**Hand-over after the customer visit: reception guide robot**

The customer runs public buildings whose reception desks can't keep up with visitors asking the way. They want a free-standing robot on wheels that greets people, answers by voice and on a touch screen, leads them to a room and returns to its dock. We expect to build 300 a year.

**Screen.** Their visitor pages are laid out for a 27 inch portrait touch screen. Its centre must be 700 to 900 mm above the floor, for seated and standing visitors.

**Size.** No taller than 1,400 mm, so that desk staff see over it. It must turn on the spot inside a 700 mm circle. At most 65 kg, as two people lift it into a van.

**Driving.**
- Walking pace, 1 m/s, on dry stone with a friction coefficient of 0.55.
- Access ramps of 1:12 and door sills up to 8 mm.
- One lobby has an open stair. The robot must stop before the edge.
- It must stay put whenever it is stopped or without power, on the ramp too. One person must still be able to push a dead robot away.

**Duty.** Eight hours of guiding between charges. Caretakers want to change the battery on site, with the robot standing on its wheels.

**People.** Visitors lean on things. It mustn't tip under 100 N on the middle of the screen. It needs an emergency stop that survives a 200 N blow. People should see from every side that it is awake.

**Dock.** The docks exist already: two sprung charging contacts, 58 mm apart and 189 mm above the floor, with an infrared beacon midway between them.

**Surroundings.** Indoors. Floors are mopped daily, and the robot drives over them while they are damp.

## Design

## What the brief loads

I budget 50 kg. Adding up the groups gives nearer 55 kg, so I size the drive for 55 kg (540 N) and check tipping at 50 kg (490 N).

- Ramp: 540 N × sin 4.8° = 45 N.
- Screen: 100 N, square to the glass, about 800 mm up.
- Stop button: 200 N forward, high on the back.
- Energy: I estimate 80 W on average, so 8 h takes 640 Wh.

## Turning inside 700 mm

Two driven wheels steer by their difference in speed. Driven wheels 200 mm behind the middle would leave the front swinging at 274 + 200 = 474 mm radius, a 950 mm circle. So the axle sits at mid-length, 390 mm between wheels, with two castors in front and two behind. The skirt is a rounded square in plan, 548 mm wide. The robot sweeps a circle of about 600 mm.

## Keeping the driven wheels on the floor

Six rigid wheels fail at the foot of the ramp. When the axle reaches the foot, the front castors are already 15 mm up, and the base lifts 8.6 mm at the axle. Rigid driven wheels would hang in the air.

Each wheel therefore has a milled aluminium carrier that slides on two hardened 12 mm rods in ball bushes. It can drop 10 mm and rise 2 mm. The short upward travel is deliberate: pushed from the side, the robot soon rests on a driven wheel at the full track. The price is that over the ramp's crest it rocks on the driven wheels and one castor pair.

Four springs of 2.2 N/mm press with 55 N each. With the wheels' and carriers' own weight, the tyres carry about 310 N, which gives 310 × 0.55 = 170 N of grip.

## Drive and brakes

| Case | Needed | Available |
|---|---|---|
| 1:12 ramp | 45 N × 0.0825 m / 2 = 1.9 N m a wheel | 5 N m rated |
| Front castors up 8 mm: 120 N × 1.08 = 130 N | 5.4 N m a wheel | 12 N m peak, 170 N grip |
| Driven wheels up 8 mm, with all the weight: 270 N × 35.4 mm | 9.6 N m a wheel, friction 0.48 | 12 N m peak, friction 0.55 |
| Holding on the ramp | 45 N | 2 × 4 N m / 0.0825 m = 97 N |
| Speed | 1 m/s | 139 rpm on a 165 mm tyre = 1.2 m/s |

The motors are gearless 6.5 inch hub motors. Between the battery wall and the wheel there is only 103 mm, and carrier and brake take half of it; an inline motor with gearbox is longer than the rest and would push the battery out of the middle.

The brakes are spring-applied, so they hold without power. A button on the back lifts them while it is held; with a flat battery, a hand lever on each brake does so.

## The slot between skirt and body

The laser scanner must see legs and luggage. On the crown it would look over both. I part the skirt from the body with an open slot, 267 to 294 mm up, and put the scanner's head in it. The lit wall behind leaves a view of about 215 degrees.

The slot also carries the "awake" light. A full circle of blue LEDs under the body floor shines on an opal acrylic ring, visible all round.

Four 20 mm aluminium posts carry the body across the slot. The 200 N blow acts 735 mm above their tops: 147 N m / 0.19 m / 2 = 390 N a post, little for that section.

## Seeing the stair

Five distance sensors under the base look out 12 degrees below level and meet the floor 230 mm further out. I estimate 210 mm of warning ahead at the worst angle; astern it is 110 mm, so it backs at 0.3 m/s at most. From 0.7 m/s the brakes need 0.7² / (2 × 1.76) = 0.14 m, plus 0.035 m for a 50 ms delay. Above that speed the robot relies on the depth camera in the skirt seeing level floor. From 1.2 m/s it would need 0.47 m, over twice the sensors' warning, so within 2 m of the stair the map holds it to 0.7 m/s whatever the camera sees, or less if the damp test or the wider stance demands it. Slowing down to that takes 0.33 m, of which 0.06 m is the delay.

## Frame, screen and skin

A 7.94 mm steel base plate keeps the weight low; the battery stands on it between the wheels. Above are an aluminium deck, the posts and a body floor. On that floor stands a mast of 20 × 40 mm aluminium profile, braced by two bent steel cheeks. The screen, centred at 804 mm and leaning back 21 degrees, hangs in a bent aluminium cradle on the cheeks. The shells carry no screen, so they can be 3 mm ABS and come off for service.

At 300 a year I thermoform the shells and skirts and rout their openings; injection tools for pieces this large would serve too few parts. Forming asks for draft and soft corners. Small repeated pieces, such as seam tabs and ranger bezels, are moulded. Rails that follow the shell's curved inside are printed in PA12. Plates and brackets are laser cut and, where needed, bent; posts are turned.

## Bought units and wiring

Bought: hub motors with brakes, servo drive, castors, a 25.6 V 30 Ah lithium iron phosphate pack, display, two computers, router, scanner, cameras, rangers, speakers, fan and switches. The pack holds 768 Wh, so a day takes 83 per cent.

The stop button breaks the coils of the drive and brake relays; the computers stay on. Motor leads leave through the hollow axles in slack loops. The harness rises through grommets in deck and floor, most power leads beside one mast post and the data line beside the other. The skirt's leads hang in loops, so each half can be drawn off 150 mm before unplugging.

## Building and servicing

The base is built upward: castors, sensors, battery walls, rods, carriers, springs, deck. The mast is built on the body floor and set on the posts. Then come the tray of electronics, screen, front shell with the face, rear shell and skirts.

The battery slides out through a door at the rear after four door screws and one strap screw; its plug is behind the hatch in the back, which six more screws hold. Four screws free each half of the skirt.

## Check against the brief

- Screen: met, 27 inch portrait, centre at 804 mm.
- Height: met, 1,250 mm. Turning circle: met, about 600 mm.
- Mass: met by estimate, 50 to 55 kg; to be weighed.
- Speed: met, 1.2 m/s, above 0.7 m/s only where the camera sees level floor, away from the stair.
- Ramp: met on torque and holding; the rocking over its crest has to be worked out for the new castor places, and tested. Sills: met by calculation on dry stone; to be tested on the customer's stone.
- Stair: not yet shown. As drawn, 0.175 m of stopping fits into 0.21 m at 0.7 m/s, but front castors moved out for 100 N on the stop button, 1.03 m up, take at least 10 × 1.03 / 490 = 0.02 m of it unless the sensors move out too. To be settled with the wider stance, and tested.
- Holding without power: met, 97 N against 45 N. Pushing it dead: missed with a flat battery. Levers are fitted, but behind the rear skirt and its four screws; force to be tested. Caretakers need a locked flap in the skirt beside each lever, large enough for a hand to turn it both ways. Opening, frame and lock have to be worked out, for the hand must reach nearly 100 mm in, over the tyre and past the skirt's hanger.
- Eight hours: met if the 80 W holds; to be tested.
- Battery change on its wheels: met, the 122 mm wide pack passes the door frame's 128 mm way.
- 100 N on the middle of the screen: met on a level floor. With castors swung the worst way it leans about 3 degrees, and tips at 490 N × 0.175 m / 0.648 m = 132 N. Facing up the ramp it tips sooner: not shown yet, and to be worked out with the wider stance.
- 200 N blow on the stop: to be tested. A steel plate behind the shell spreads it.
- Awake light from every side: met.
- Dock: met as drawn, contacts 58 mm apart at 189 mm, receiver between them; to be tried again with the contact strip.
- Damp floors: to be tested. The tyres throw mop water at motors and brakes, so both are ordered splash-proof, to IP54. Full braking needs a friction of 97 / 310 = 0.31. An 8 mm sill needs 0.48, which isn't shown for damp stone: if measuring finds less, the tyres need more grip or the sills need wedges, and the customer has yet to be asked about those.
- Volume: processes chosen for 300 a year; not costed.

Weak spots: at the screen's top edge about 90 N tips it. From the side, at 1 m height, about 25 N lifts two castors and about 95 N tips it. A lasting push of 90 N on the stop button would tip it too. Visitors lean there as well, so safe leaning is missed everywhere but on the middle of the screen. Castors and driven wheels must move outward, within the 700 mm circle, until 100 N tips it at none of these places; how far has to be worked out, together with the wheels' drop and the warning left at the stair. Stopping at a touch is missed: there is no bumper; it relies on its sensors. A contact strip round the skirt must cut the drive and set the brakes, and be tested for force. Its height, its give and its way past seams, door and rangers have to be worked out. It must not meet the dock before the charging contacts do, which stand only 5 mm proud.

The model that you see next doesn't have the wider stance, the contact strip or the flaps beside the brake levers yet. Its release waits for all three.

design.py (build123d, millimetres) builds the pieces and their assembly, and ends with product, the parts list, where each made piece names the folder of its shop programs. Its other words: bodies: what moves as one, the first standing still; joins: how the copies of a body hold; joints: a tree, each at 0 in the pose drawn; holds_by: the pair that keeps a setting, or hand, or load; flexible: thin and springy; stops: copies that meet at the end of a range; rolls: how it runs on the floor; springs: their two ends; cables: drawn only; order: each copy with the way it comes from, and how far; show: about six seconds of the product at work; along: threaded on before the wire is fixed; in_place: wound, tied or threaded where it sits; yearly: how many are made in a year; spec: the ratings, loads, sizes and flows of such a product; drives: what moves each axis. Part 1 of 3:

FILE: design.py
"""Lobby reception guide robot: a two-wheel base with a lit lidar slot, under a capsule that carries a slanted touch screen."""

import functools
import math

from build123d import *


# ---------------------------------------------------------------- stock and holes
BASE_T = 7.94  # steel base plate; it keeps the centre of mass low
PLATE = 4.76  # deck and body floor
SHEET = 1.9  # all bent steel
ALLOY = 3.04  # aluminium sheet: face plate, cradle and tray
BEND_R, CHEEK_BEND_R = 1.9, 3  # DC01, and the cheeks' S355
EDGE_BREAK = 0.3  # on base plate and body floor, whose cut edges a hand reaches under the hem and through the slot; not drawn
WALL = 3  # formed shells
BOND = 0.15  # least glue line on a formed wall; the adhesive fills up to 2 where the wall is thinner
CLEAR = {3: 3.4, 4: 4.5, 5: 5.5, 6: 6.6}
PITCH = {3: 0.5, 4: 0.7, 5: 0.8, 6: 1, 10: 1.5}
CLINCH = {3: (4.2, 6.3, 1.5), 4: (5.4, 7.9, 2)}  # clinch nuts: hole, body, height
WASHER_T, ROD_WASHER_T = 1, 2  # ISO 7093 M4, and DIN 7349 M5
CLINCH_STANDOFF, M4_NUT_FLATS, M4_NUT_H = 10, 7, 3.2

# ---------------------------------------------------------------- body shells
BODY_Y, BODY_Z, BODY_LEAN = -40, 294, 11  # foot and lean of the body's axis; the seam lies in its plane
DRAFT, SEAM = 2, 1
# Height along the axis, half width, depth to the front before the face is sliced off, depth to the back, fullness (2 is an ellipse).
BODY_ROWS = [
    (-70, 272, 220, 324, 2.21), (20, 273, 223, 308, 2.48), (110, 267, 245, 298, 2.69), (200, 257, 277, 291, 2.79),
    (290, 248, 311, 284, 2.82), (380, 241, 344, 275, 2.86), (470, 238, 372, 263, 2.88), (555, 235, 384, 248, 2.85),
    (630, 233, 378, 232, 2.79), (700, 229, 353, 212, 2.7), (760, 222, 312, 190, 2.58), (810, 213, 262, 168, 2.47),
    (850, 201, 210, 146, 2.35), (885, 182, 158, 123, 2.18), (912, 159, 115, 101, 2.03), (933, 132, 83, 81, 1.95),
    (948, 104, 59, 63, 1.9), (958, 79, 41, 47, 1.9), (964, 57, 28, 34, 1.9), (968, 36, 16, 20, 1.9), (970, 16, 6, 8, 1.9)]
BACK_FULLNESS = 2.3
BACK_Y, BACK_BLEND = 270, 30  # the flat of the back
RIM_R, RIM_RISE = 9, 0.5  # the edge that rolls in toward the face panel
TAB_AT, TAB_L, TAB_HALF, TAB_T, TAB_PLAY = (0.16, 0.33, 0.5, 0.66), 30, 15, 3, 0.6  # laps behind the seam, by shares of its length
TAB_RIB_W, TAB_RIB_H = 0.7, 0.7  # stands in the seam
CAP_Y, CAP_Z, CAP_W, CAP_L = 137, 1249.5, 72, 44
MIC_PORT_V, MIC_PORT_D = 466, 4
CAPSULE_D, CAPSULE_L, CAPSULE_Z = 6, 5, -16  # the microphone behind that port

# ---------------------------------------------------------------- face: u across, v up the slope, from the screen's centre
FACE_Y, FACE_Z, FACE_LEAN = -85, 804, 21
PANEL_HALF, PANEL_T, PANEL_GAP = 222, 3, 0.7
PANEL_TOP = [(4400, 2.4), (740, 13.8), (139, 53)]  # tangent arcs from the side to the tip: radius, end angle
PANEL_BOTTOM = [(4300, 2.7), (830, 9.7), (200, 75)]
SCREEN_W, SCREEN_H, GLASS_T = 336, 598, 4
SMILE_TIP, SMILE_TOP, SMILE_BOTTOM, SMILE_TIP_R = (171, -321), -394, -437, 3
TAPE_T, TAPE_W, SMILE_LEDGE = 1, 11, 2
GASKET_T, GASKET_R = 1.5, 3  # foam round the screen, squeezed to 1
GASKET_INNER, GASKET_OUTER = [(SCREEN_W + 2 * grow, SCREEN_H + 2 * grow) for grow in (0.3, 9)]
FACE_PLATE_FRONT = PANEL_T + TAPE_T
FACE_PLATE_BACK = FACE_PLATE_FRONT + ALLOY
DISPLAY_W, DISPLAY_H, DISPLAY_FRAME, DISPLAY_BACK, VESA = 356, 620, 25, 36, 100
DISPLAY_POD = (200, 300)
RAIL_X, RAIL_T, RAIL_HALF, RAIL_TOP, RAIL_H, RAIL_WALL, LUG_W = 191, 9, 167, 10, 14, 3.5, 14
STANDOFF_SEAT = 4.6  # rails and lugs sit on the face plate's standoffs
TOP_LUG, BOTTOM_LUG, LUG_L = (70, 434), (40, -454), 62  # screws that tie the ends of the face plate to the shell
CRADLE_X, CRADLE_EDGE, CRADLE_HALF = 182, 206, 210
FACE_SCREW_X, FACE_SCREW_V = 197, (-160, 0, 160)
FACE_SCREWS = [(s * FACE_SCREW_X, v) for s in (-1, 1) for v in FACE_SCREW_V]
CAMERA_V, MIC_V, LENS_D = 385, 425, 8  # face camera and microphone array
CAMERA_HOLES, MIC_HOLES, MODULE_T = [(-15, 0), (15, 0)], [(-40, 0), (40, 0)], 9
EARS, EAR_D, EAR_WAY = [(u, MIC_V) for u in (-30, -10, 10, 30)], 1.5, 4  # the array's ports in the panel, and behind it
LIGHT_V, LIGHT_R, LIGHT_W, LIGHT_SPAN, LIGHT_POST = -215, 200, 34, 50, 16  # light board: centre, radius, width, half angle
LIGHT_HOLES = [(-60, -156), (60, -156)]
LIGHT_PLUG = (0, -164)

# ---------------------------------------------------------------- skirt and slot
SKIRT_HEM, SKIRT_TOP, SKIRT_FULLNESS = 55, 267, 2.55  # the castors swing under the hem
# The tub that both halves are cut from: height, and half width, which is the depth to the front too; then depth and fullness of the back
SKIRT_ROWS = [(42, 208, 238, 3), (43, 214, 243, 3), (46, 221, 249, 3), (52, 228, 255, 3), (62, 237, 260, 3), (80, 248, 263.5, 2.88),
              (110, 260, 266.5, 2.7), (150, 268, 269, 2.6), (190, 271, 271, 2.55), (230, 273, 273, 2.55), (280, 275, 275, 2.55)]
SKIRT_SCREW_Y, SKIRT_SCREW_Z, SKIRT_TAB_Z = 12, (205, 98), 245  # beside the seam at each side
PORT_Z, PORT_W, PORT_H, PORT_X, PORT_TURN = 189, 45, 22, 177, 34  # ultrasonic rangers
PORT_GAP, PORT_FLANGE, PORT_DEEP = 0.15, 5.4, 8
CUP_WALL, CUP_FLANGE, CUP_FRONT, CUP_DRAFT = 2.5, 3, 0.8, 1
SONAR_D, SONAR_PITCH = 14, 22
EYE_Z, EYE_W, EYE_H, EYE_SINK = 238, 79, 33, 6  # depth camera
EYE_LENSES, EYE_LENS_D, EYE_SCREW_X, EYE_BOSS = (-24.5, 2.5, 24.5), 12, 46, 18
DOCK_W, DOCK_H, DOCK_PITCH, BEACON_D = 90, 28, 58, 12
CONTACT_D, CONTACT_H, CONTACT_STUD, CONTACT_RELIEF = 18, 4, 14, (3.8, 2)
DOOR_Z, DOOR_W, DOOR_H, DOOR_R, DOOR_PORT_Z = 146, 174, 164, 20, 150  # opening for the battery, and the ranger in its door
DOOR_PLAY, DOOR_RIM, DOOR_GAP, DOOR_DRAFT = 0.7, 1.9, 0.6, 0.6  # the frame's rim in that opening, and the door in the rim
DOOR_LAP, DOOR_WAY, DOOR_FLANGE_Z, FRAME_BACK = 10, 128, 90, 2 * WALL + BOND
DOOR_SCREW_X, DOOR_SCREW_Z, DOOR_SPOT, DOOR_SPOT_D, DOOR_BOSS_D, DOOR_POCKET = 74, (125, 210), 1.5, 9, 12, 2.8
RING_T, RING_GAP, RING_BORE = 5, 1, 205
WELL_R, WELL_HALF = 236, 135  # the dark well round the lidar
BAND_R, BAND_ARC, BAND_FLAT, BAND_CORNER = 239, 112, 4, 19  # lit wall at the back of the slot, on its centre line
BAND_T, BAND_H, BAND_SEAM = 2, 26, 1
BAND_TAB_X, BAND_TAB_L, BAND_TAB_H, BAND_PLAY = 191, 14, 4, 0.15  # tabs that stand in the light ring
LED_R, LED_W, LED_T, LED_WAY = 250, 8, 2, 6

WHEEL_D, WHEEL_W, TRACK, RIM_D = 165, 45, 390, 130
AXLE_Z = WHEEL_D / 2
AXLE_D, AXLE_FLATS, AXLE_BORE, AXLE_END = 16, 13, 8, 79
STACK_D, STACK_W, STACK_TEETH = 108, 26, 27
HUB_BEARING = (17, 35, 10)  # 6003
BRAKE_D, BRAKE_END, DISC_D, DISC_T, DISC_AT = 84, 42, 68, 3.4, 27.5  # 2 x 4 N m stop it from 1.2 m/s in 0.4 m, and hold it on twice a 1:12 ramp's pull
LEVER_AT, LEVER_T, LEVER_BORE, LEVER_RING, LEVER_PLAY = 39, 3, 80, 92, 0.1  # the brake's hand release
LEVER_L, LEVER_W, LEVER_GRIP, LEVER_LEAN, LEVER_THROW, LEVER_TOOTH = 108, 12, 18, 15, 30, 10
CARRIER_X, CARRIER_W, CARRIER_L, CARRIER_H, BOSS_L = 136, 32, 134, 70, 48
CLAMP_T, CLAMP_GAP, CLAMP_HOLES = 9.53, 0.5, [(x, y) for x in (-8, 8) for y in (-15, 15)]
ROD_D, ROD_Y, ROD_TAP, ROD_DRILL = 12, 50, 16, 20
DROOP, BUMP = 10, 2  # a wheel follows the floor into a dip; pushed up, it soon meets its stop, and props the robot at the full track
PILOT_HOLE, PILOT_D, PILOT_L = 8, 7.9, 4  # the rods' ends, in reamed holes of base plate and deck
BUSH_D, BUSH_L, BUSH_PLAY, BUSH_SINK, BUSH_LIP, BUSH_WAY = 21, 30, 0.02, 0.5, 3, 14  # LM12 ball bushes
STOP_D, STOP_BORE, STOP_T = 26, 12.4, 3
SEAT_D, SEAT_T = 33, 4
SPRING_D, SPRING_WIRE, SPRING_COILS, SPRING_PRELOAD = 32, 2.5, 7, 25  # 2.2 N/mm, 55 N each: the tyres carry 57% of the weight, and push the castors up a sill
CASTOR_FRONT, CASTOR_REAR, CASTOR_H, CASTOR_D, CASTOR_TRAIL = (100, -198), (135, 222), 61, 50, 19
CASTOR_W, CASTOR_TREAD, CASTOR_STEM, CASTOR_STEM_L, CASTOR_FLATS, CASTOR_COLLAR = 48, 16.5, 10, 15, 16, 3

# ---------------------------------------------------------------- chassis
BASE_HALF, DECK_R, PLATE_FLAT = 226, 242, 222
TAIL_R = 12  # the base plate's rear corners, about the castors' stems
BASE_WINDOW, BASE_WINDOW_AT = (66, 104, 15), (75, 152)
FLOOR_WINDOW, FLOOR_WINDOW_AT = (56, 160, 20), (188, 20)
POST_D, DECK_POST, BODY_POST, POST_TAP, POST_DRILL = 20, 164, 57, 18, 23
SPACER_D, SPACER_L, SPACER_TAP = 12, 25, 11
SKIRT_SPACER_L, SKIRT_SPACER_TAP = 16, 7.5
HANGER_W, HANGER_X, HANGER_END, HANGER_BEND_R = 48, 217, 12, 4
HANGER_FRONT = WALL + 0.1 + SKIRT_SPACER_L  # the spacers' rims meet the curved wall
BASE_TOP = CASTOR_H + BASE_T
DECK_Z = BASE_TOP + DECK_POST
DECK_TOP = DECK_Z + PLATE
RING_Z = DECK_TOP + SPACER_L
FLOOR_Z = DECK_TOP + BODY_POST
FLOOR_TOP = FLOOR_Z + PLATE
FLOOR_GAP = 2
CARRIER_Z = BASE_TOP + STOP_T + DROOP
CARRIER_TOP = CARRIER_Z + CARRIER_H
GUIDE_Z = CARRIER_TOP + BUMP + STOP_T
SPRING_L = DECK_Z - SEAT_T - CARRIER_TOP
AXLE_DROP = CARRIER_Z - AXLE_Z
WHEEL_SLOT_X, WHEEL_SLOT_Y, CLAMP_SLOT_X, CLAMP_SLOT_Y = 151, 88, 92, 30
BATTERY_W, BATTERY_L, BATTERY_H, BATTERY_Y = 122.4, 290, 140, -23
STRAP_W, STRAP_FOOT, STRAP_TAIL, STRAP_LIP = 54, 202, 185, 30
CATCH_D, CATCH_H, CATCH_MOUTH = 8, 2.2, 18  # the neck of the post that the strap's forked front foot slides onto
CATCH_LAND, CATCH_HEAD, CATCH_RAMP, CATCH_TOP = 12, 30, 22, 7.5  # the cone under its head takes a foot that rides up to 3.9 high, and draws it down
PAD_W, PAD_L, PAD_T, PAD_R = 28, 150, 7, 3  # foam with a slip film, on top of the pack and at both sides
TOP_SQUEEZE, SIDE_SQUEEZE = 2.2, 0.5  # the top pad lets go with the strap's screw
SIDE_X = BATTERY_W / 2 + PAD_T - SIDE_SQUEEZE
SIDE_FOOT, SIDE_L, SIDE_H, SIDE_SCREW_X, SIDE_SCREW_Y = 92, 170, 137, 83, 65
SIDE_UNIT_Z, SIDE_PADS = 150, (-20, 20)
LIDAR_Y, LIDAR_W, LIDAR_BASE, LIDAR_HEAD, LIDAR_PITCH = -172, 77, 21, 18, 61
WAY_D, DRIVER_WAY = 30, 10  # grommeted cable ways, and holes for a screwdriver
DROP_NOSE, DROP_CORNER, DROP_TURN = (0, -203), (174, 129), 12  # drop sensors; each sees the floor 230 further out
DROP_BEND, DROP_W, DROP_FOOT, DROP_LEG, DROP_AT = 78, 32, 19, 17, 11
DROP_EARS, DROP_FEET, DROP_EAR_T = [(-11, 0), (11, 0)], [(-8, -12.5), (8, -12.5)], 1.5
DROP_LEAD_HOLE, DROP_WAY, DROP_WAY_Y, NOSE_WAY_X = 5, 9, 15, -38  # the nose sensor's lead rises beside the strap


def corners(x, y):
    return [(i * x, j * y) for i in (-1, 1) for j in (-1, 1)]


def pair(x, y):
    return [(-x, y), (x, y)]


def around(centres, holes):
    return [(x + u, y + v) for x, y in centres for u, v in holes]


def in_plan(frames, points):
    return [tuple((frame * Pos(*point)).position)[:2] for frame in frames for point in points]


RODS = corners(CARRIER_X, ROD_Y)
CASTORS = pair(*CASTOR_FRONT) + pair(*CASTOR_REAR)
DECK_POSTS = corners(150, 100)
BODY_POSTS = pair(150, -70) + pair(140, 120)
HANGER_SCREWS = corners(229, 14)
RING_SPACERS = corners(171, 156)  # the rear washers also place the light band
DROPS = [Pos(*DROP_NOSE), *[Pos(x, y) * Rot(0, 0, math.copysign(DROP_TURN if y < 0 else 180 - DROP_TURN, x)) for x, y in corners(*DROP_CORNER)]]
DROP_WAYS = [(NOSE_WAY_X, DROP_NOSE[1] + DROP_WAY_Y), *in_plan(DROPS[1:], [(0, DROP_WAY_Y)])]
SIDE_SCREWS = corners(SIDE_SCREW_X, SIDE_SCREW_Y)
CATCH_AT, STRAP_SCREW = (0, -189), (0, 150)
PERCH_SIZE, PERCH_HOLES = (120, 74), corners(52, 28)
PERCH_SCREWS = around([(0, LIDAR_Y)], PERCH_HOLES)
FRONT_WAYS, REAR_WAYS = pair(90, -85), pair(75, 172)

# ---------------------------------------------------------------- boards and cased units
BOARD_T, STANDOFF = 1.6, 8
POWER_Z, POWER_SIZE, POWER_HOLES = 690, (160, 140), corners(75, 65) + pair(75, 8)  # behind the hatch, with its fuses and the battery's plug
POWER_PLUGS = {"battery": (66, 28), "drive": (-67, 28), "dock": (70, -12), "socket": (70, -32), "navigation": (-60, -60), "computer": (-44, -60),
               "control": (-24, -60), "stop": (-3, -60), "router": (13, -60), "switch": (30, -58), "left brake": (48, -60), "right brake": (60, -60),
               "release": (28, -20)}
CONTROL_AT, CONTROL_SIZE, CONTROL_HOLES = (-72, 30), (110, 120), corners(50, 55)
CONTROL_PLUGS = {"ranger 1": (-32, -53), "ranger 2": (-14, -53), "ranger 3": (4, -53), "ranger 4": (14, 53), "ranger 5": (-20, 53), "ranger 6": (-3, 53),
                 "drop 1": (-14, -41), "drop 2": (-32, -41), "drop 3": (-36, 53), "drop 4": (4, -41), "drop 5": (30, 53),
                 "smile": (24, -53), "ring": (24, -41), "power": (-32.5, 38), "drive": (-8, 38), "battery": (10, 38), "beacon": (28, 38), "navigation": (44, 12)}
FLANGE_T = 2
DRIVE_SIZE, DRIVE_HOLES = (150, 78, 31), corners(60, 44)
NAV_AT, NAV_SIZE, NAV_HOLES = (75, 30), (100, 90, 32), corners(35, 50)
COMPUTER_Z, COMPUTER_SIZE, COMPUTER_HOLES = 858, (170, 110, 32), corners(70, 60)
ROUTER_AT, ROUTER_SIZE, ROUTER_HOLES = (45, 520), (100, 64, 24), corners(35, 37)

# ---------------------------------------------------------------- mast and back
MAST_X, MAST_Y, MAST_L, MAST_TAP = 110, 130, 700, 18
PROFILE_W, PROFILE_L, PROFILE_CORE, PROFILE_SLOT, PROFILE_LIP = 20, 40, 4.2, 6.2, 1.8
CORE_Y = (-10, 10)
RAILS_Z = (600, 780, 960)
CHEEK_X = MAST_X + PROFILE_W / 2
CHEEK_HALF, CHEEK_FRONT, CHEEK_SCREW_X, CHEEK_REAR, CHEEK_LEG = 200, 148, 137, 78, 8
CHEEK_KNEE, CHEEK_Z, CHEEK_PEAK = 575, (620, 960), 985
FOOT_X, FOOT_Y, FOOT_SCREW_X = 143, (-112, -28), 134
FOOT_SCREWS = [(s * FOOT_SCREW_X, y) for s in (-1, 1) for y in (-100, -70, -40)]
CHEEK_WINDOWS = [[(-65, 632), (90, 622), (90, 935), (51, 935)], [(156, 618), (236, 645), (236, 930), (156, 948)],  # the computer's plugs pass the second
                 [(-82, 335), (-50, 335), (60, 588), (-82, 588)]]
CHEEK_SCREWS = [(s * CHEEK_SCREW_X, v) for s in (-1, 1) for v in FACE_SCREW_V]
TRAY_Y, TRAY_W, TRAY_Z = MAST_Y + PROFILE_L / 2, 236, (470, 985)
TRAY_SCREWS = pair(60, RAILS_Z[0]) + pair(60, RAILS_Z[-1])
TRAY_PEGS = pair(MAST_X - PROFILE_W / 2 - 2.5, RAILS_Z[-1] + PROFILE_W / 2 + CLINCH[3][0] / 2)  # it hangs by these on the top rail, between the posts
TIE_Z, TIE_D, TIE_PULL = (490, 560), 30, 5.5  # the power leads are drawn to the tray and tied there
HATCH_Z, HATCH_W, HATCH_H, HATCH_R, HATCH_GAP = 790, 190, 370, 28, 1
HATCH_SCREWS = [(x, HATCH_Z + z) for x in (-86, 86) for z in (-160, 0, 160)]
BACK_SCREWS = around([(0, HATCH_Z)], corners(107, 160))
SPEAKERS, SPEAKER_W, SPEAKER_FLANGE, SPEAKER_DEEP, SPEAKER_HOLES = [(0, 905), (0, 810)], 78, 3, 37, corners(31.5, 31.5)
FAN_AT, FAN_W, FAN_T, FAN_FLANGE, FAN_HOLES = (0, 675), 80, 25, 4, corners(35.75, 35.75)
GRILLE_R, GRILLE_SLOT, GRILLE_PITCH = 34, 4, 8
SPEAKER_SCREWS, FAN_SCREWS = around(SPEAKERS, SPEAKER_HOLES), around([FAN_AT], FAN_HOLES)
STOP_AT, STOP_HOLE = (0, 1030), 22
STOP_SINK, STOP_MOUTH, STOP_FLOOR, STOP_FLANGE = 20, 80, 56, 96  # the head stands 16 proud of the flange, and 11 when it is pressed
STOP_OPENING = STOP_MOUTH + 2 * WALL + 0.4
STOP_PLATE, STOP_PLATE_DROP = (111, 96), 48  # half an ellipse, and its straight edge under the button
SWITCH_AT, RELEASE_AT, SWITCH_HOLE = (45, 560), (76, 1003), 19  # power switch, and the button that lifts the brakes while it is held
SOCKET_AT, SOCKET_HOLE = (-45, 560), 16
PANEL_PLAY = 0.3

# ---------------------------------------------------------------- frames
BODY = Location((0, BODY_Y, BODY_Z), (-BODY_LEAN, 0, 0))
FACE = Location((0, FACE_Y, FACE_Z), (90 - FACE_LEAN, 0, 0))
BACK = Plane((0, BACK_Y, 0), x_dir=(-1, 0, 0), z_dir=(0, 1, 0)).location
TRAY = BACK * Pos(0, 0, TRAY_Y - BACK_Y)
FACE_IN_BODY = Plane(BODY.inverse() * FACE)
BACK_IN_BODY = Plane(BODY.inverse() * BACK)
HEM_IN_BODY = Plane(BODY.inverse() * Pos(0, 0, BODY_Z))
LEFT_SIDE = Plane((SIDE_X + SHEET, 0, SIDE_UNIT_Z), x_dir=(0, 1, 0), z_dir=(1, 0, 0)).location
ABOUT = Rot(0, 0, 180)
RIGHT_SIDE = ABOUT * LEFT_SIDE
POWER = TRAY * Pos(0, POWER_Z, CLINCH_STANDOFF)
CONTROL = Pos(*CONTROL_AT, DECK_TOP + STANDOFF)
LIGHT = FACE * Pos(0, LIGHT_V, -FACE_PLATE_FRONT - LIGHT_POST - BOARD_T)
DROP_FACE = Pos(0, 0, -SHEET / 2) * Rot(-DROP_BEND, 0, 0) * Pos(0, DROP_AT, -SHEET / 2)
FLIP = Rot(180, 0, 0)
UP = (Align.CENTER, Align.CENTER, Align.MIN)
DOWN = (Align.CENTER, Align.CENTER, Align.MAX)


def port(z, x=0, turn=0, rear=False):
    """A frame on the skirt's skin, its z pointing level outward."""
    low, high = next(rows for rows in zip(SKIRT_ROWS, SKIRT_ROWS[1:]) if rows[1][0] >= z)
    _, half, back, fullness = [a + (b - a) * (z - low[0]) / (high[0] - low[0]) for a, b in zip(low, high)]
    depth, n = (back, fullness) if rear else (half, SKIRT_FULLNESS)
    return Rot(0, 0, 180 * rear) * Pos(x, -depth * (1 - abs(x / half) ** n) ** (1 / n), z) * Rot(0, 0, turn) * Rot(90, 0, 0)


FRONT_RANGERS = [port(PORT_Z, s * PORT_X, s * PORT_TURN) for s in (-1, 0, 1)]
REAR_RANGERS = [port(PORT_Z, s * PORT_X, s * PORT_TURN, rear=True) for s in (-1, 1)]
DOOR_RANGER = port(DOOR_PORT_Z, rear=True)
RANGERS = [*FRONT_RANGERS, *REAR_RANGERS, DOOR_RANGER]
EYE = port(EYE_Z)
DOCK = port(PORT_Z, rear=True)
DOOR_SEATS = [port(z, s * DOOR_SCREW_X, rear=True) * Pos(0, 0, -DOOR_SPOT) for s in (-1, 1) for z in DOOR_SCREW_Z]
DOOR_NUTS = [seat * Pos(0, 0, -2 * WALL) * FLIP for seat in DOOR_SEATS]


# ================================================================ skin
def oval_point(half, depth, fullness, angle, draft=0):
    c, s = math.cos(angle), math.sin(angle)
    r = (abs(c) ** fullness + abs(s) ** fullness) ** (-1 / fullness)
    return (half - abs(depth * r * s) * math.tan(math.radians(draft))) * r * c, depth * r * s


def inward(net, wall):
    """The net of points one wall inside the given one, whose rows rise and run anticlockwise."""
    def at(i, j):
        return net[min(max(i, 0), len(net) - 1)][min(max(j, 0), len(net[0]) - 1)]

    def along(a, b, c):
        p, q = b - a, c - b
        return p + q if min(p.length, q.length) < 1e-9 else p * (q.length / p.length) + q * (p.length / q.length)

    return [[p - along(at(i, j - 1), p, at(i, j + 1)).cross(along(at(i - 1, j), p, at(i + 1, j))).normalized() * wall
             for j, p in enumerate(row)] for i, row in enumerate(net)]


@functools.cache
def half_body(side, wall=0):
    """The capsule before (-1) or behind (+1) the seam, in the body's frame; with a wall, the room inside it."""
    net = []
    for w, half, front, back, fullness in BODY_ROWS:
        depth, n = (front, fullness) if side < 0 else (back, min(fullness, BACK_FULLNESS))
        net.append([Vector(side * x, side * y, w) for x, y in (oval_point(half, depth, n, math.pi * k / 24, DRAFT) for k in range(25))])
    if wall:
        net = inward(net, wall)
        for row in (net[0], net[-1]):
            level = sum(p.Z for p in row) / len(row)
            row[:] = [Vector(p.X, p.Y, level) for p in row]
    sections = []
    for row in net:
        row = [Vector(row[0].X, 0, row[0].Z), *row[1:-1], Vector(row[-1].X, 0, row[-1].Z)]
        sections.append(Wire([Edge.make_spline(row, parameters=list(range(len(row)))), Edge.make_line(row[-1], row[0])]))
    return Solid.make_loft(sections)


@functools.cache
def sliced_body(side, wall=0):
    """A half of the capsule with its flat, the face or the back, and the blend round it."""
    plane, blend = (FACE_IN_BODY.offset(RIM_RISE), RIM_R) if side < 0 else (BACK_IN_BODY, BACK_BLEND)
    with BuildPart() as body:
        add(half_body(side, wall))
        split(bisect_by=plane.offset(-wall), keep=Keep.BOTTOM)
        fillet(body.faces().filter_by(Axis((0, 0, 0), plane.z_dir))[0].edges(), blend - wall)
    return body.part


def shell_blank(side):
    with BuildPart() as shell:
        add(sliced_body(side))
        split(bisect_by=Plane((0, side * SEAM / 2, 0), z_dir=(0, side, 0)))
        split(bisect_by=HEM_IN_BODY)
        add(sliced_body(side, WALL), mode=Mode.SUBTRACT)
    return shell.part


@functools.cache
def skirt_body(wall=0):
    """The whole tub; with a wall, the room inside it."""
    net = []
    for z, half, back, fullness in SKIRT_ROWS:
        angles = [math.pi * (k / 24 + 0.5) for k in range(-1, 49)]  # once round, and a step beyond each end
        net.append([Vector(*oval_point(half, *((back, fullness) if math.sin(a) > 0 else (half, SKIRT_FULLNESS)), a), z) for a in angles])
    net = [row[1:-1] for row in inward(net, wall)]
    for row in (net[0], net[-1]):
        row[:] = [Vector(p.X, p.Y, row[0].Z) for p in row]
    return Solid.make_loft([Wire([Edge.make_spline(row, periodic=True)]) for row in net])


@functools.cache
def skirt_seat(z, side=1):
    """A frame in the skirt's left (+1) or right (-1) seam, its z pointing out square to the skin."""
    point, normal = max(skirt_body().find_intersection_points(Axis((0, SKIRT_SCREW_Y, z), (1, 0, 0))), key=lambda hit: hit[0].X)
    return Location((side * point.X, 0, z), (0, side * math.degrees(math.atan2(normal.X, normal.Z)), 0))


def skirt_screws(half):
    """The seats of the four screws of the front (-1) or rear (+1) half."""
    return [skirt_seat(z, side) * Pos(0, half * SKIRT_SCREW_Y) for side in (1, -1) for z in SKIRT_SCREW_Z]


@functools.cache
def panel_outline(grow=0):
    with BuildSketch() as outline:
        with BuildLine():
            for way, arcs in ((1, PANEL_TOP), (-1, PANEL_BOTTOM)):
                x, v, start = PANEL_HALF, 0, 0
                for radius, end in (*arcs, (None, 90)):  # the last arc closes on the centre line
                    radius, end = radius or x / math.cos(start), math.radians(end)
                    cx, cv = x - radius * math.cos(start), v - radius * math.sin(start)
                    ThreePointArc(*[(cx + (radius + grow) * math.cos(a), way * (cv + (radius + grow) * math.sin(a))) for a in (start, (start + end) / 2, end)])
                    x, v, start = cx + radius * math.cos(end), cv + radius * math.sin(end), end
            mirror(about=Plane.YZ)
        make_face()
    return outline.sketch


def smile_outline(grow=0):
    x, v = SMILE_TIP
    with BuildSketch() as outline:
        with BuildLine():
            ThreePointArc((-x, v), (0, SMILE_TOP), (x, v))
            ThreePointArc((-x, v), (0, SMILE_BOTTOM), (x, v))
        make_face()
        fillet(outline.vertices(), SMILE_TIP_R)
        if grow:
            offset(amount=grow)
    return outline.sketch


def holes(*groups):
    """A sketch of round holes from (diameter, centres) groups."""
    with BuildSketch() as sketch:
        for d, centres in groups:
            with Locations(*centres):
                Circle(d / 2)
    return sketch.sketch


def face_openings():
    with BuildSketch() as openings:
        add(panel_outline(PANEL_GAP))
        add(holes((MIC_PORT_D, [(0, MIC_PORT_V)])))
    return openings.sketch


def make_front_shell():
    with BuildPart() as shell:
        add(shell_blank(-1))
        with BuildSketch(FACE_IN_BODY.offset(2 * RIM_RISE)):
            add(face_openings())
        extrude(amount=-2 * RIM_R, mode=Mode.SUBTRACT)
    return shell.part


def back_openings():
    with BuildSketch() as openings:
        with Locations((0, HATCH_Z)):
            RectangleRounded(HATCH_W, HATCH_H, HATCH_R)
        add(holes((STOP_OPENING, [STOP_AT]), (SWITCH_HOLE + PANEL_PLAY, [SWITCH_AT, RELEASE_AT]), (SOCKET_HOLE + PANEL_PLAY, [SOCKET_AT]),
                  (CLEAR[5], BACK_SCREWS)))
    return openings.sketch


def make_rear_shell():
    with BuildPart() as shell:
        add(shell_blank(1))
        with BuildSketch(BACK_IN_BODY.offset(1)):
            add(back_openings())
        extrude(amount=-3 * WALL, mode=Mode.SUBTRACT)
    return shell.part


def make_service_hatch():
    with BuildPart() as hatch:
        with BuildSketch():
            RectangleRounded(HATCH_W - 2 * HATCH_GAP, HATCH_H - 2 * HATCH_GAP, HATCH_R - HATCH_GAP)
            with Locations((0, -HATCH_Z)):
                add(holes((CLEAR[4] + 0.5, HATCH_SCREWS), (CLEAR[4], SPEAKER_SCREWS + FAN_SCREWS)), mode=Mode.SUBTRACT)
            for x, z in (*SPEAKERS, FAN_AT):
                for k in range(-3, 4):
                    with Locations((x, z - HATCH_Z + k * GRILLE_PITCH)):
                        SlotOverall(round(2 * math.sqrt(GRILLE_R ** 2 - (k * GRILLE_PITCH) ** 2)), GRILLE_SLOT, mode=Mode.SUBTRACT)
        extrude(amount=WALL)
    return hatch.part


def standoff_seats(centres):
    """Stepped holes: the face plate's standoff enters from the front, its screw from behind."""
    with BuildPart() as seats:
        with Locations(*centres):
            Cylinder(STANDOFF_SEAT / 2, FACE_PLATE_FRONT + CLINCH_STANDOFF + 0.2, align=DOWN)
            Cylinder(CLEAR[3] / 2, 2 * RIM_R, align=DOWN)
    return seats.part


def make_left_shell_rail():  # the face plate places it while it is bonded into the front shell; its lugs are clamped between that plate and the cradle
    room, edge, back = FACE_IN_BODY.location.inverse() * half_body(-1, WALL + BOND), PANEL_HALF + 20, -FACE_PLATE_BACK - RAIL_T
    with BuildPart() as rail:
        with Locations((edge, 0, -RAIL_TOP)):
            Box(edge - RAIL_X, 2 * RAIL_HALF, RAIL_H, align=(Align.MAX, Align.CENTER, Align.MAX))
        add(Pos(-RAIL_WALL, 0, 0) * room, mode=Mode.SUBTRACT)
        with BuildSketch(*[Plane.XZ.offset(-v) for v in FACE_SCREW_V]):
            Polygon((RAIL_X, -FACE_PLATE_BACK), (RAIL_X, back), (CRADLE_EDGE + 2, back), (PANEL_HALF - 2, -RAIL_TOP - RAIL_H), (edge, -RAIL_TOP - RAIL_H),
                    (edge, -RAIL_TOP), (CRADLE_EDGE + 6, -RAIL_TOP), (CRADLE_EDGE + 3, -FACE_PLATE_BACK), align=None)
        extrude(amount=LUG_W / 2, both=True)
        add(room, mode=Mode.INTERSECT)
        add(standoff_seats([(FACE_SCREW_X, v) for v in FACE_SCREW_V]), mode=Mode.SUBTRACT)
    return rail.part


def make_right_shell_rail():
    with BuildPart() as rail:
        add(mirror(make_left_shell_rail(), Plane.YZ, mode=Mode.PRIVATE))
    return rail.part


def shell_lug(screw, inward_, start=0):
    """A strip bonded inside an end of the front shell, with two pads that the face plate is screwed to."""
    (u, v), way = screw, math.copysign(1, screw[1])
    room = FACE_IN_BODY.location.inverse() * half_body(-1, WALL + BOND)
    with BuildSketch() as pads:
        with Locations(*pair(u, v + way * (LUG_L / 2 - LUG_W / 4))):
            Rectangle(LUG_W, LUG_L + LUG_W / 2)
    with BuildPart() as lug:
        with Locations((0, v + way * (start + LUG_L) / 2, -RAIL_TOP)):
            Box(2 * u + LUG_W, LUG_L - start, RAIL_H, align=DOWN)
        add(Pos(inward_) * room, mode=Mode.SUBTRACT)
        with BuildSketch(Plane.XY.offset(-RAIL_TOP)):
            add(pads.sketch)
        extrude(amount=RAIL_TOP - FACE_PLATE_BACK - RAIL_T)
        with BuildSketch(Plane.XY.offset(-RAIL_TOP)):
            add(pads.sketch)
            add(panel_outline(-1), mode=Mode.INTERSECT)
        extrude(amount=RAIL_TOP - FACE_PLATE_BACK)
        add(room, mode=Mode.INTERSECT)
        add(standoff_seats(pair(u, v)), mode=Mode.SUBTRACT)
    return lug.part


def make_top_shell_lug():  # its boss, bonded round the port in the rim, holds a microphone
    with BuildPart() as boss:
        with Locations((0, MIC_PORT_V - 1, -RAIL_TOP - RAIL_H)):
            Cylinder(CAPSULE_D + 1, RAIL_H + 4, align=UP)
        add(FACE_IN_BODY.location.inverse() * half_body(-1, WALL + BOND), mode=Mode.INTERSECT)
    with BuildPart() as lug:
        add([shell_lug(TOP_LUG, (0, -6, 0)), boss.part])
        with Locations((0, MIC_PORT_V, CAPSULE_Z)):
            Cylinder(MIC_PORT_D / 2, -CAPSULE_Z, align=UP, mode=Mode.SUBTRACT)
            Cylinder(CAPSULE_D / 2 + BOND, RAIL_H, align=DOWN, mode=Mode.SUBTRACT)
    return lug.part


def make_bottom_shell_lug():
    return shell_lug(BOTTOM_LUG, (0, 1, -RAIL_WALL), start=36)


def make_stop_well():
    mouth, floor, flange, hole, neck = STOP_MOUTH / 2, STOP_FLOOR / 2, STOP_FLANGE / 2, (STOP_HOLE + PANEL_PLAY) / 2, -2 * WALL
    throat = mouth + neck * math.tan(math.radians(DRAFT))
    with BuildPart() as well:
        with BuildSketch(Plane.XZ):
            Polygon((hole, -STOP_SINK), (hole, -STOP_SINK - WALL), (floor + WALL - 1, -STOP_SINK - WALL), (throat + WALL, neck), (mouth + WALL, 0),
                    (flange, 0), (flange, WALL), (mouth + WALL * math.tan(math.radians(DRAFT)), WALL), (throat, neck), (floor, -STOP_SINK), align=None)
        revolve(axis=Axis.Z)
        corners_ = [e for e in well.edges().filter_by(GeomType.CIRCLE) if e.radius > floor - 1 and not neck - 1 < e.arc_center.Z < 1]
        fillet(corners_, 1.5)
    return well.part


def make_stop_plate():  # bonded round the stop button's well, it leads a blow to the shell's curved edge
    with BuildPart() as plate:
        with BuildSketch() as outline:
            with Locations((0, -STOP_PLATE_DROP)):
                Ellipse(*STOP_PLATE)
                Rectangle(3 * STOP_PLATE[0], STOP_PLATE[1], align=(Align.CENTER, Align.MAX), mode=Mode.SUBTRACT)
            fillet(outline.vertices().group_by(Axis.Y)[0], 8)
            with Locations(-Vector(STOP_AT)):
                add(holes((STOP_OPENING, [STOP_AT]), (SWITCH_HOLE + PANEL_PLAY, [RELEASE_AT])), mode=Mode.SUBTRACT)
        extrude(amount=SHEET)
    return plate.part


def make_seam_tab():  # bonded inside the front shell or skirt, with its rib against the edge; the rear one slides over its tongue
    drop, rib = TAB_HALF * math.tan(math.radians(DRAFT)), TAB_RIB_W / 2
    with BuildPart() as tab:
        with BuildSketch(Plane.YZ):
            Polygon((-TAB_HALF, -drop), (-rib, 0), (-rib, TAB_RIB_H), (rib, TAB_RIB_H), (rib, -TAB_PLAY), (TAB_HALF, -TAB_PLAY - 2 * drop), (TAB_HALF, -TAB_T),
                    (-TAB_HALF, -TAB_T), align=None)
        extrude(amount=TAB_L / 2, both=True)
    return tab.part


def seam_places():
    seam = max(half_body(-1, WALL + BOND).edges(), key=lambda e: e.center().X)
    places = []
    for share in TAB_AT:
        share = share if (seam @ 0).Z < (seam @ 1).Z else 1 - share
        p, way = seam @ share, seam % share
        places += [BODY * Location((s * p.X, 0, p.Z), (0, s * (90 + math.degrees(math.atan(way.X / way.Z))), 0)) for s in (1, -1)]
    return places + [skirt_seat(SKIRT_TAB_Z, s) * Pos(0, 0, -WALL - 2 * BOND) for s in (1, -1)]


def make_crown_cap():
    with BuildPart() as cap:
        with BuildSketch():
            Ellipse(CAP_W / 2, CAP_L / 2)
        extrude(amount=-12)
        fillet(cap.edges().sort_by(Axis.Z)[-1], 1)
        crown = Pos(0, -CAP_Y, -CAP_Z) * BODY * Pos(0, 0, BOND)
        add(crown * half_body(-1), mode=Mode.SUBTRACT)
        with BuildSketch(Plane(crown * Plane.XZ.location).offset(0.2)):  # the rear shell slides out under it
            rows = [(half, w + 0.4) for w, half, *_ in BODY_ROWS[-5:]]
            Polygon(*rows, *[(-half, w) for half, w in reversed(rows)], align=None)
        extrude(amount=-CAP_L, mode=Mode.SUBTRACT)
    return cap.part


def make_face_panel():
    with BuildPart() as panel:
        with BuildSketch():
            add(panel_outline())
            RectangleRounded(SCREEN_W + 1.6, SCREEN_H + 1.6, 1, mode=Mode.SUBTRACT)
            add(smile_outline(0.15), mode=Mode.SUBTRACT)
            add(holes((LENS_D + 1, [(0, CAMERA_V)]), (EAR_D, EARS)), mode=Mode.SUBTRACT)
        extrude(amount=PANEL_T)
    return panel.part


def make_crescent():
    with BuildPart() as crescent:
        extrude(smile_outline(), amount=PANEL_T, dir=(0, 0, 1))
    return crescent.part


def make_panel_tape():  # its tongue seals each port of the microphone array from the next, and its chin carries the crescent
    with BuildSketch() as window:
        add(panel_outline(-1 - TAPE_W))
        with Locations((0, -DISPLAY_H / 2 - 3)):
            Rectangle(2 * PANEL_HALF, DISPLAY_H, align=(Align.CENTER, Align.MAX), mode=Mode.SUBTRACT)
    with BuildPart() as tape:
        with BuildSketch():
            add(panel_outline(-1))
            add(window.sketch, mode=Mode.SUBTRACT)
            with Locations((0, MIC_V - 8)):
                RectangleRounded(72, 32, 3, align=(Align.CENTER, Align.MIN))
            add(smile_outline(-SMILE_LEDGE), mode=Mode.SUBTRACT)
            add(holes((EAR_WAY, EARS)), mode=Mode.SUBTRACT)
        extrude(amount=TAPE_T)
    return tape.part


def make_screen_gasket():  # stuck behind the panel, it shuts the gap round the glass and backs the panel's edge
    with BuildPart() as gasket:
        with BuildSketch():
            RectangleRounded(*GASKET_OUTER, GASKET_R)
            Rectangle(*GASKET_INNER, mode=Mode.SUBTRACT)
        extrude(amount=GASKET_T)
    return gasket.part


LUG_SCREWS = pair(*TOP_LUG) + pair(*BOTTOM_LUG)
MODULE_SCREWS = around([(0, CAMERA_V)], CAMERA_HOLES) + around([(0, MIC_V)], MIC_HOLES)
LIGHT_POSTS = around([(0, LIGHT_V)], LIGHT_HOLES)


def make_face_plate():  # every screw comes from behind, so the panel stays on it for good
    with BuildPart() as plate:
        with BuildSketch():
            add(panel_outline(-0.5))
            RectangleRounded(DISPLAY_W + 2, DISPLAY_H + 2, 3, mode=Mode.SUBTRACT)
            add(smile_outline(-SMILE_LEDGE), mode=Mode.SUBTRACT)
            add(holes((LENS_D + 4, [(0, CAMERA_V)]), (EAR_WAY, EARS), (CLINCH[3][0], FACE_SCREWS + LUG_SCREWS + LIGHT_POSTS), (3, MODULE_SCREWS)), mode=Mode.SUBTRACT)
        extrude(amount=ALLOY)
    return plate.part


def door_outline(grow=0):
    with BuildSketch() as outline:
        with Locations((0, DOOR_Z)):
            RectangleRounded(DOOR_W + 2 * grow, DOOR_H + 2 * grow, DOOR_R + grow)
    return outline.sketch


def rear_prism(outline, draft=0):
    """An outline, drawn from behind, carried through the skirt's rear wall; with draft it narrows inward."""
    with BuildPart() as prism:
        with BuildSketch(Plane(BACK).offset(10)):
            add(outline)
        extrude(amount=-70, taper=draft)
    return prism.part


def port_outline(width, height):
    with BuildSketch() as outline:
        SlotOverall(width + 2 * PORT_GAP, height + 2 * PORT_GAP)
    return outline.sketch


def port_prism(place, width, height):
    with BuildPart() as prism:
        with BuildSketch(Plane(place).offset(WALL)):
            add(port_outline(width, height))
        extrude(amount=-4 * WALL)
    return prism.part


def skirt_blank(half):
    with BuildPart() as skirt:
        add(skirt_body())
        split(bisect_by=Plane.XY.offset(SKIRT_TOP), keep=Keep.BOTTOM)
        split(bisect_by=Plane.XY.offset(SKIRT_HEM))
        split(bisect_by=Plane((0, half * SEAM / 2, 0), z_dir=(0, half, 0)))
        add(skirt_body(WALL), mode=Mode.SUBTRACT)
        with Locations(*skirt_screws(half)):
            Cylinder(CLEAR[5] / 2, 4 * WALL, mode=Mode.SUBTRACT)
    return skirt.part


def make_front_skirt():  # after its four screws it slides off forward, with the robot on its wheels
    with BuildPart() as skirt:
        add(skirt_blank(-1))
        add([port_prism(place, PORT_W, PORT_H) for place in FRONT_RANGERS], mode=Mode.SUBTRACT)
        add(port_prism(EYE, EYE_W, EYE_H), mode=Mode.SUBTRACT)
    return skirt.part


def make_rear_skirt():  # it slides off backward
    with BuildPart() as skirt:
        add(skirt_blank(1))
        add([port_prism(place, PORT_W, PORT_H) for place in REAR_RANGERS], mode=Mode.SUBTRACT)
        add(rear_prism(door_outline()), mode=Mode.SUBTRACT)
    return skirt.part


def door_pads(d, front, back):
    """Round bosses about the door's screws, with their draft, between two depths behind the screws' seats."""
    with BuildPart() as pads:
        with Locations(*[seat * Pos(0, 0, -front) for seat in DOOR_SEATS]):
            Cone(d / 2 - (back - front) * math.tan(math.radians(DOOR_DRAFT)), d / 2, back - front, align=DOWN)
    return pads.part


def make_door_frame():  # its rim stands in the skirt's opening, and its flange is bonded behind the wall
    top = DOOR_Z + DOOR_H / 2
    with BuildSketch() as lap:
        with Locations((0, DOOR_FLANGE_Z)):
            RectangleRounded(DOOR_W + 2 * DOOR_LAP, top + DOOR_LAP - DOOR_FLANGE_Z, DOOR_LAP, align=(Align.CENTER, Align.MIN))
    with BuildSketch() as way:
        with Locations((0, top - DOOR_LAP / 2)):
            RectangleRounded(DOOR_WAY, DOOR_H, 3, align=(Align.CENTER, Align.MAX))
    with BuildPart() as flange:
        add(rear_prism(lap.sketch, -DOOR_DRAFT))
        add(rear_prism(way.sketch, DOOR_DRAFT), mode=Mode.SUBTRACT)
        add(skirt_body(WALL + BOND), mode=Mode.INTERSECT)
    with BuildPart() as bosses:
        add([door_pads(DOOR_BOSS_D + 4, 0, 2 * WALL), door_pads(DOOR_BOSS_D, WALL, 2 * WALL + DOOR_POCKET)])
        add(skirt_body(WALL + 1), mode=Mode.INTERSECT)
    with BuildPart() as frame:
        add(rear_prism(door_outline(-DOOR_PLAY), -DOOR_DRAFT))
        add(rear_prism(door_outline(-DOOR_PLAY - DOOR_RIM), DOOR_DRAFT), mode=Mode.SUBTRACT)
        add(skirt_body(), mode=Mode.INTERSECT)
        add(flange.part)
        add(skirt_body(FRAME_BACK), mode=Mode.SUBTRACT)
        add(bosses.part)
        add(door_pads(DOOR_BOSS_D + 1, -WALL, WALL), mode=Mode.SUBTRACT)
        with Locations(*DOOR_NUTS):
            Cylinder(CLEAR[4] / 2, 3 * WALL, mode=Mode.SUBTRACT)
        with BuildSketch(*[Plane(place) for place in DOOR_NUTS]):
            RegularPolygon(M4_NUT_FLATS / 2 + 0.05, 6, major_radius=False)
        extrude(amount=2 * DOOR_POCKET, mode=Mode.SUBTRACT)
    return frame.part


def make_battery_door():
    with BuildPart() as door:
        add(rear_prism(door_outline(-DOOR_PLAY - DOOR_RIM - DOOR_GAP), DOOR_DRAFT))
        add(skirt_body(WALL), mode=Mode.SUBTRACT)
        add(door_pads(DOOR_BOSS_D, -WALL, WALL))
        add(skirt_body(), mode=Mode.INTERSECT)
        add([port_prism(DOCK, DOCK_W, DOCK_H), port_prism(DOOR_RANGER, PORT_W, PORT_H), door_pads(DOOR_SPOT_D, -2 * WALL, 0)], mode=Mode.SUBTRACT)
        with Locations(*DOOR_SEATS):
            Cylinder(CLEAR[4] / 2, 2 * WALL, align=DOWN, mode=Mode.SUBTRACT)
    return door.part


def port_cup(width, height, openings):
    """A moulded cup that goes into a port from inside, and is bonded round its wall and flange."""
    with BuildPart() as cup:
        with BuildSketch(Plane.XY.offset(-PORT_DEEP)):
            SlotOverall(width + 2 * CUP_FLANGE, height + 2 * CUP_FLANGE)
        extrude(amount=PORT_DEEP - PORT_FLANGE)
        with BuildSketch(Plane.XY.offset(-PORT_FLANGE)):
            SlotOverall(width, height)
        extrude(amount=PORT_FLANGE + CUP_FRONT, taper=CUP_DRAFT)
        chamfer(cup.edges().group_by(Axis.Z)[-1], 0.6)
        with BuildSketch(Plane.XY.offset(-PORT_DEEP)):
            SlotOverall(width - 2 * CUP_WALL, height - 2 * CUP_WALL)
        extrude(amount=PORT_DEEP + CUP_FRONT - CUP_WALL, taper=CUP_DRAFT, mode=Mode.SUBTRACT)
        floor, flange = [cup.faces().filter_by(Plane.XY).filter_by_position(Axis.Z, z - 0.1, z + 0.1)[0] for z in (CUP_FRONT - CUP_WALL, -PORT_FLANGE)]
        fillet(floor.edges() + flange.inner_wires()[0].edges(), 0.8)
        with BuildSketch(Plane.XY.offset(CUP_FRONT)):
            add(openings)
        extrude(amount=-CUP_WALL, mode=Mode.SUBTRACT)
    return cup.part


def make_ranger_bezel():
    return port_cup(PORT_W, PORT_H, holes((SONAR_D + 0.3, pair(SONAR_PITCH / 2, 0))))


def make_camera_bezel():
    with BuildPart() as flange:
        with BuildSketch(Plane.XY.offset(-PORT_DEEP)):
            SlotOverall(EYE_W + 28, EYE_H + 6)
        extrude(amount=PORT_DEEP)
        add(EYE.inverse() * skirt_body(WALL + BOND), mode=Mode.INTERSECT)
    with BuildPart() as bezel:
        with BuildSketch(Plane.XY.offset(-PORT_DEEP)):
            SlotOverall(EYE_W, EYE_H)
        extrude(amount=PORT_DEEP + 2)
        add(EYE.inverse() * skirt_body(), mode=Mode.INTERSECT)
        add(flange.part)
        for z, less in ((-EYE_SINK, 12), (1, 2)):
            with BuildSketch(Plane.XY.offset(z)):
                SlotOverall(EYE_W - less, EYE_H - less)
        loft(mode=Mode.SUBTRACT)
        with Locations(*[(x, 0) for x in EYE_LENSES]):
            Hole(EYE_LENS_D / 2 + 0.25)
        with Locations(*[(x, y, -EYE_BOSS) for x, y in pair(EYE_SCREW_X, 0)]):
            Cylinder(4, EYE_BOSS - PORT_DEEP, align=UP)
            Cylinder(1.15, 9, align=UP, mode=Mode.SUBTRACT)
    return bezel.part


def make_dock_block():
    return port_cup(DOCK_W, DOCK_H, holes((CLEAR[5], pair(DOCK_PITCH / 2, 0)), (BEACON_D + 0.3, [(0, 0)])))

def make_dock_contact():
    with BuildPart() as contact:
        with BuildSketch(Plane.XZ):
            r, (neck, wide) = CONTACT_D / 2, CONTACT_RELIEF
            Polygon((0, CONTACT_H), (0, -CONTACT_STUD), (2, -CONTACT_STUD), (2.5, 0.5 - CONTACT_STUD), (2.5, -wide), (neck / 2, -wide), (neck / 2, 0),
                    (r, 0), (r, CONTACT_H - 1), (r - 1, CONTACT_H), align=None)
        revolve(axis=Axis.Z)
    return contact.part


BAND_Y = BAND_R * math.cos(math.radians(BAND_ARC)) - BAND_FLAT * math.sin(math.radians(BAND_ARC)) - BAND_CORNER * (1 + math.cos(math.radians(BAND_ARC)))


def make_light_ring():
    edge = section(skirt_body(WALL + RING_GAP), Plane.XY.offset(RING_Z))
    with BuildSketch() as well:
        Circle(WELL_R)
        Rectangle(2 * WELL_HALF, WELL_R + 1, align=(Align.CENTER, Align.MAX), mode=Mode.INTERSECT)
        Circle(RING_BORE)
        fillet([v for v in well.vertices() if abs(abs(v.X) - WELL_HALF) < 0.1], 10)
    with BuildPart() as ring:
        with BuildSketch():
            add(Pos(0, 0, -RING_Z) * edge)
            add(well.sketch, mode=Mode.SUBTRACT)
            add(holes((CLEAR[5], RING_SPACERS)), mode=Mode.SUBTRACT)
            with Locations(*pair(BAND_TAB_X, BAND_Y + BAND_T / 2 + BAND_PLAY)):  # the band's tabs bear on the rear flanks
                Rectangle(BAND_TAB_L + 2 * BAND_PLAY, RING_T, align=(Align.CENTER, Align.MAX), mode=Mode.SUBTRACT)
        extrude(amount=RING_T)
    return ring.part


def make_light_band():  # one strip, bent hot to a D, with its seam behind the lidar
    with BuildPart() as band:
        with BuildSketch():
            with BuildLine():
                back = CenterArc((0, 0), BAND_R, 90 - BAND_ARC, 2 * BAND_ARC)
                for end, way in ((0, -1), (1, 1)):
                    flat = Line(back @ end, back @ end + (back % end) * way * BAND_FLAT)
                    corner = JernArc(flat @ 1, flat % 1, BAND_CORNER, way * (180 - BAND_ARC))
                    Line(corner @ 1, (-way * BAND_SEAM / 2, (corner @ 1).Y))
            trace(line_width=BAND_T)
        extrude(amount=BAND_H)
        with Locations(*pair(BAND_TAB_X, BAND_Y)):
            Box(BAND_TAB_L, BAND_T, BAND_TAB_H, align=DOWN)
    return band.part


# ================================================================ chassis
def bent(*points, radius=BEND_R, thickness=SHEET):
    """The section of bent sheet along a centre line."""
    with BuildSketch() as section_:
        with BuildLine():
            FilletPolyline(*points, radius=radius + thickness / 2)
        trace(line_width=thickness)
    return section_.sketch


def make_base_plate():
    with BuildPart() as plate:
        with BuildSketch() as outline:
            with BuildLine():
                Spline(*[oval_point(BASE_HALF, BASE_HALF, SKIRT_FULLNESS, math.pi * k / 24) for k in range(48)], periodic=True)
            make_face()
            RectangleRounded(2 * (CASTOR_REAR[0] + TAIL_R), CASTOR_REAR[1] + TAIL_R, TAIL_R, align=(Align.CENTER, Align.MIN))
            for x, y in ((WHEEL_SLOT_X, WHEEL_SLOT_Y), (CLAMP_SLOT_X, CLAMP_SLOT_Y)):
                with Locations(*pair(x + BASE_HALF / 2, 0)):
                    Rectangle(BASE_HALF, 2 * y, mode=Mode.SUBTRACT)
            fillet([v for v in outline.vertices() if abs(v.Y) < CASTOR_REAR[1] - 1], 5)
            with Locations(*pair(*BASE_WINDOW_AT)):
                RectangleRounded(*BASE_WINDOW, mode=Mode.SUBTRACT)
            add(holes((PILOT_HOLE, RODS), (CLEAR[6], DECK_POSTS), (CASTOR_STEM, CASTORS), (4, [*SIDE_SCREWS, CATCH_AT, STRAP_SCREW]),
                      (CLEAR[3], in_plan(DROPS, DROP_FEET)), (DROP_WAY, DROP_WAYS)), mode=Mode.SUBTRACT)
        extrude(amount=BASE_T)
    return plate.part


def make_drop_bracket():  # aims its sensor out under the skirt, 12 degrees below the level
    bend = math.radians(DROP_BEND)
    with BuildPart() as bracket:
        with BuildSketch(Plane.YZ):
            add(bent((-DROP_FOOT, -SHEET / 2), (0, -SHEET / 2), (DROP_LEG * math.cos(bend), -SHEET / 2 - DROP_LEG * math.sin(bend))))
        extrude(amount=DROP_W / 2, both=True)
        with BuildSketch(Plane.XY.offset(-SHEET)):
            add(holes((3, DROP_FEET)))
        with BuildSketch(Plane(DROP_FACE)):
            add(holes((3, DROP_EARS), (DROP_LEAD_HOLE, [(0, 0)])))
        extrude(amount=SHEET, mode=Mode.SUBTRACT)
    return bracket.part


def make_deck():
    with BuildPart() as deck:
        with BuildSketch():
            Circle(DECK_R)
            Rectangle(3 * DECK_R, 2 * PLATE_FLAT, mode=Mode.INTERSECT)
            add(holes((PILOT_HOLE, RODS), (CLEAR[6], DECK_POSTS + BODY_POSTS), (CLEAR[4], RING_SPACERS), (WAY_D, FRONT_WAYS + REAR_WAYS), (DRIVER_WAY, [STRAP_SCREW]),
                      (4, around([NAV_AT], NAV_HOLES) + HANGER_SCREWS), (3, PERCH_SCREWS + around([CONTROL_AT], CONTROL_HOLES))), mode=Mode.SUBTRACT)
        extrude(amount=PLATE)
    return deck.part


def make_skirt_hanger():  # under the deck's edge, outside the wheel; its leg follows the skirt's wall, and carries both halves on spacers
    seats = [skirt_seat(z) * Pos(0, 0, -HANGER_FRONT - ALLOY / 2) for z in SKIRT_SCREW_Z]
    foot, (upper, lower) = Axis((HANGER_X, 0, DECK_Z - ALLOY / 2), (1, 0, 0)), [Axis(seat.position, Plane(seat).x_dir) for seat in seats]
    line = foot.position, foot.intersect(upper), upper.intersect(lower), lower.position + lower.direction * HANGER_END
    with BuildPart() as hanger:
        with BuildSketch(Plane.XZ):
            add(bent(*[(p.X, p.Z) for p in line], radius=HANGER_BEND_R, thickness=ALLOY))
        extrude(amount=HANGER_W / 2, both=True)
        with Locations(*[(x, y, foot.position.Z) for x, y in HANGER_SCREWS if x > 0], *[seat * Pos(0, s * SKIRT_SCREW_Y) for seat in seats for s in (-1, 1)]):
            Cylinder(CLEAR[4] / 2, 2 * ALLOY, mode=Mode.SUBTRACT)
    return hanger.part


MAST_FEET = [(x, y + c) for x, y in pair(MAST_X, MAST_Y) for c in CORE_Y]


def make_body_floor():
    level = FLOOR_Z + PLATE / 2
    halves = [Pos(0, 0, -level) * section(BODY * half_body(side, WALL + FLOOR_GAP), Plane.XY.offset(level)) for side in (-1, 1)]
    with BuildPart() as floor:
        with BuildSketch():
            add(halves)
            with Locations((0, -33)):
                RectangleRounded(200, 254, 30, mode=Mode.SUBTRACT)  # for air, leads, and what stands on the deck
            with Locations(*pair(*FLOOR_WINDOW_AT)):
                RectangleRounded(*FLOOR_WINDOW, mode=Mode.SUBTRACT)
            hidden = [(x, y) for x, y in around([CONTROL_AT], CONTROL_HOLES) + around([NAV_AT], NAV_HOLES) + PERCH_SCREWS if abs(x) > 100 or y < LIDAR_Y]
            add(holes((CLEAR[6], BODY_POSTS), (CLEAR[5], MAST_FEET), (4, FOOT_SCREWS), (WAY_D, REAR_WAYS), (LED_WAY, [(0, LED_R)]), (DRIVER_WAY, hidden)),
                mode=Mode.SUBTRACT)
        extrude(amount=PLATE)
    return floor.part


def post(d, length, thread, tapped, drilled, piloted=False):
    """Round bar, chamfered and tapped at both ends."""
    core, pilot = (thread - PITCH[thread]) / 2, PILOT_L * piloted
    with BuildPart() as bar:
        with Locations((0, 0, pilot)):
            Cylinder(d / 2, length - 2 * pilot, align=UP)
        chamfer(bar.edges().filter_by(GeomType.CIRCLE), 0.5)
        if piloted:
            Cylinder(PILOT_D / 2, length, align=UP)
            chamfer([bar.edges().filter_by(GeomType.CIRCLE).sort_by(Axis.Z)[end] for end in (0, -1)], 0.5)
        with Locations(Pos(0, 0, 0), Pos(0, 0, length) * FLIP):
            Cylinder(thread / 2, tapped, align=UP, mode=Mode.SUBTRACT)
            Cylinder(core, drilled, align=UP, mode=Mode.SUBTRACT)
    return bar.part


def make_deck_post():
    return post(POST_D, DECK_POST, 6, POST_TAP, POST_DRILL)


def make_body_post():
    return post(POST_D, BODY_POST, 6, POST_TAP, POST_DRILL)


ROD_L = DECK_POST + 2 * PILOT_L


def make_guide_rod():  # hardened shaft, h6; its screws are tightened once the carrier is on
    return post(ROD_D, ROD_L, 5, ROD_TAP, ROD_DRILL, piloted=True)


def make_skirt_spacer():
    return post(SPACER_D, SKIRT_SPACER_L, 4, SKIRT_SPACER_TAP, SKIRT_SPACER_L)


def make_spacer():
    return post(SPACER_D, SPACER_L, 4, SPACER_TAP, SPACER_L)


CARRIER_R, CARRIER_TAP, CARRIER_DRILL = 8, 16, 21
BOSS_H = AXLE_DROP + AXLE_FLATS / 2 - CLAMP_GAP
AXLE_SLOT = AXLE_D + 0.1
BUSH_BORE, BUSH_DEPTH = BUSH_D + BUSH_PLAY, CARRIER_H - BUSH_LIP
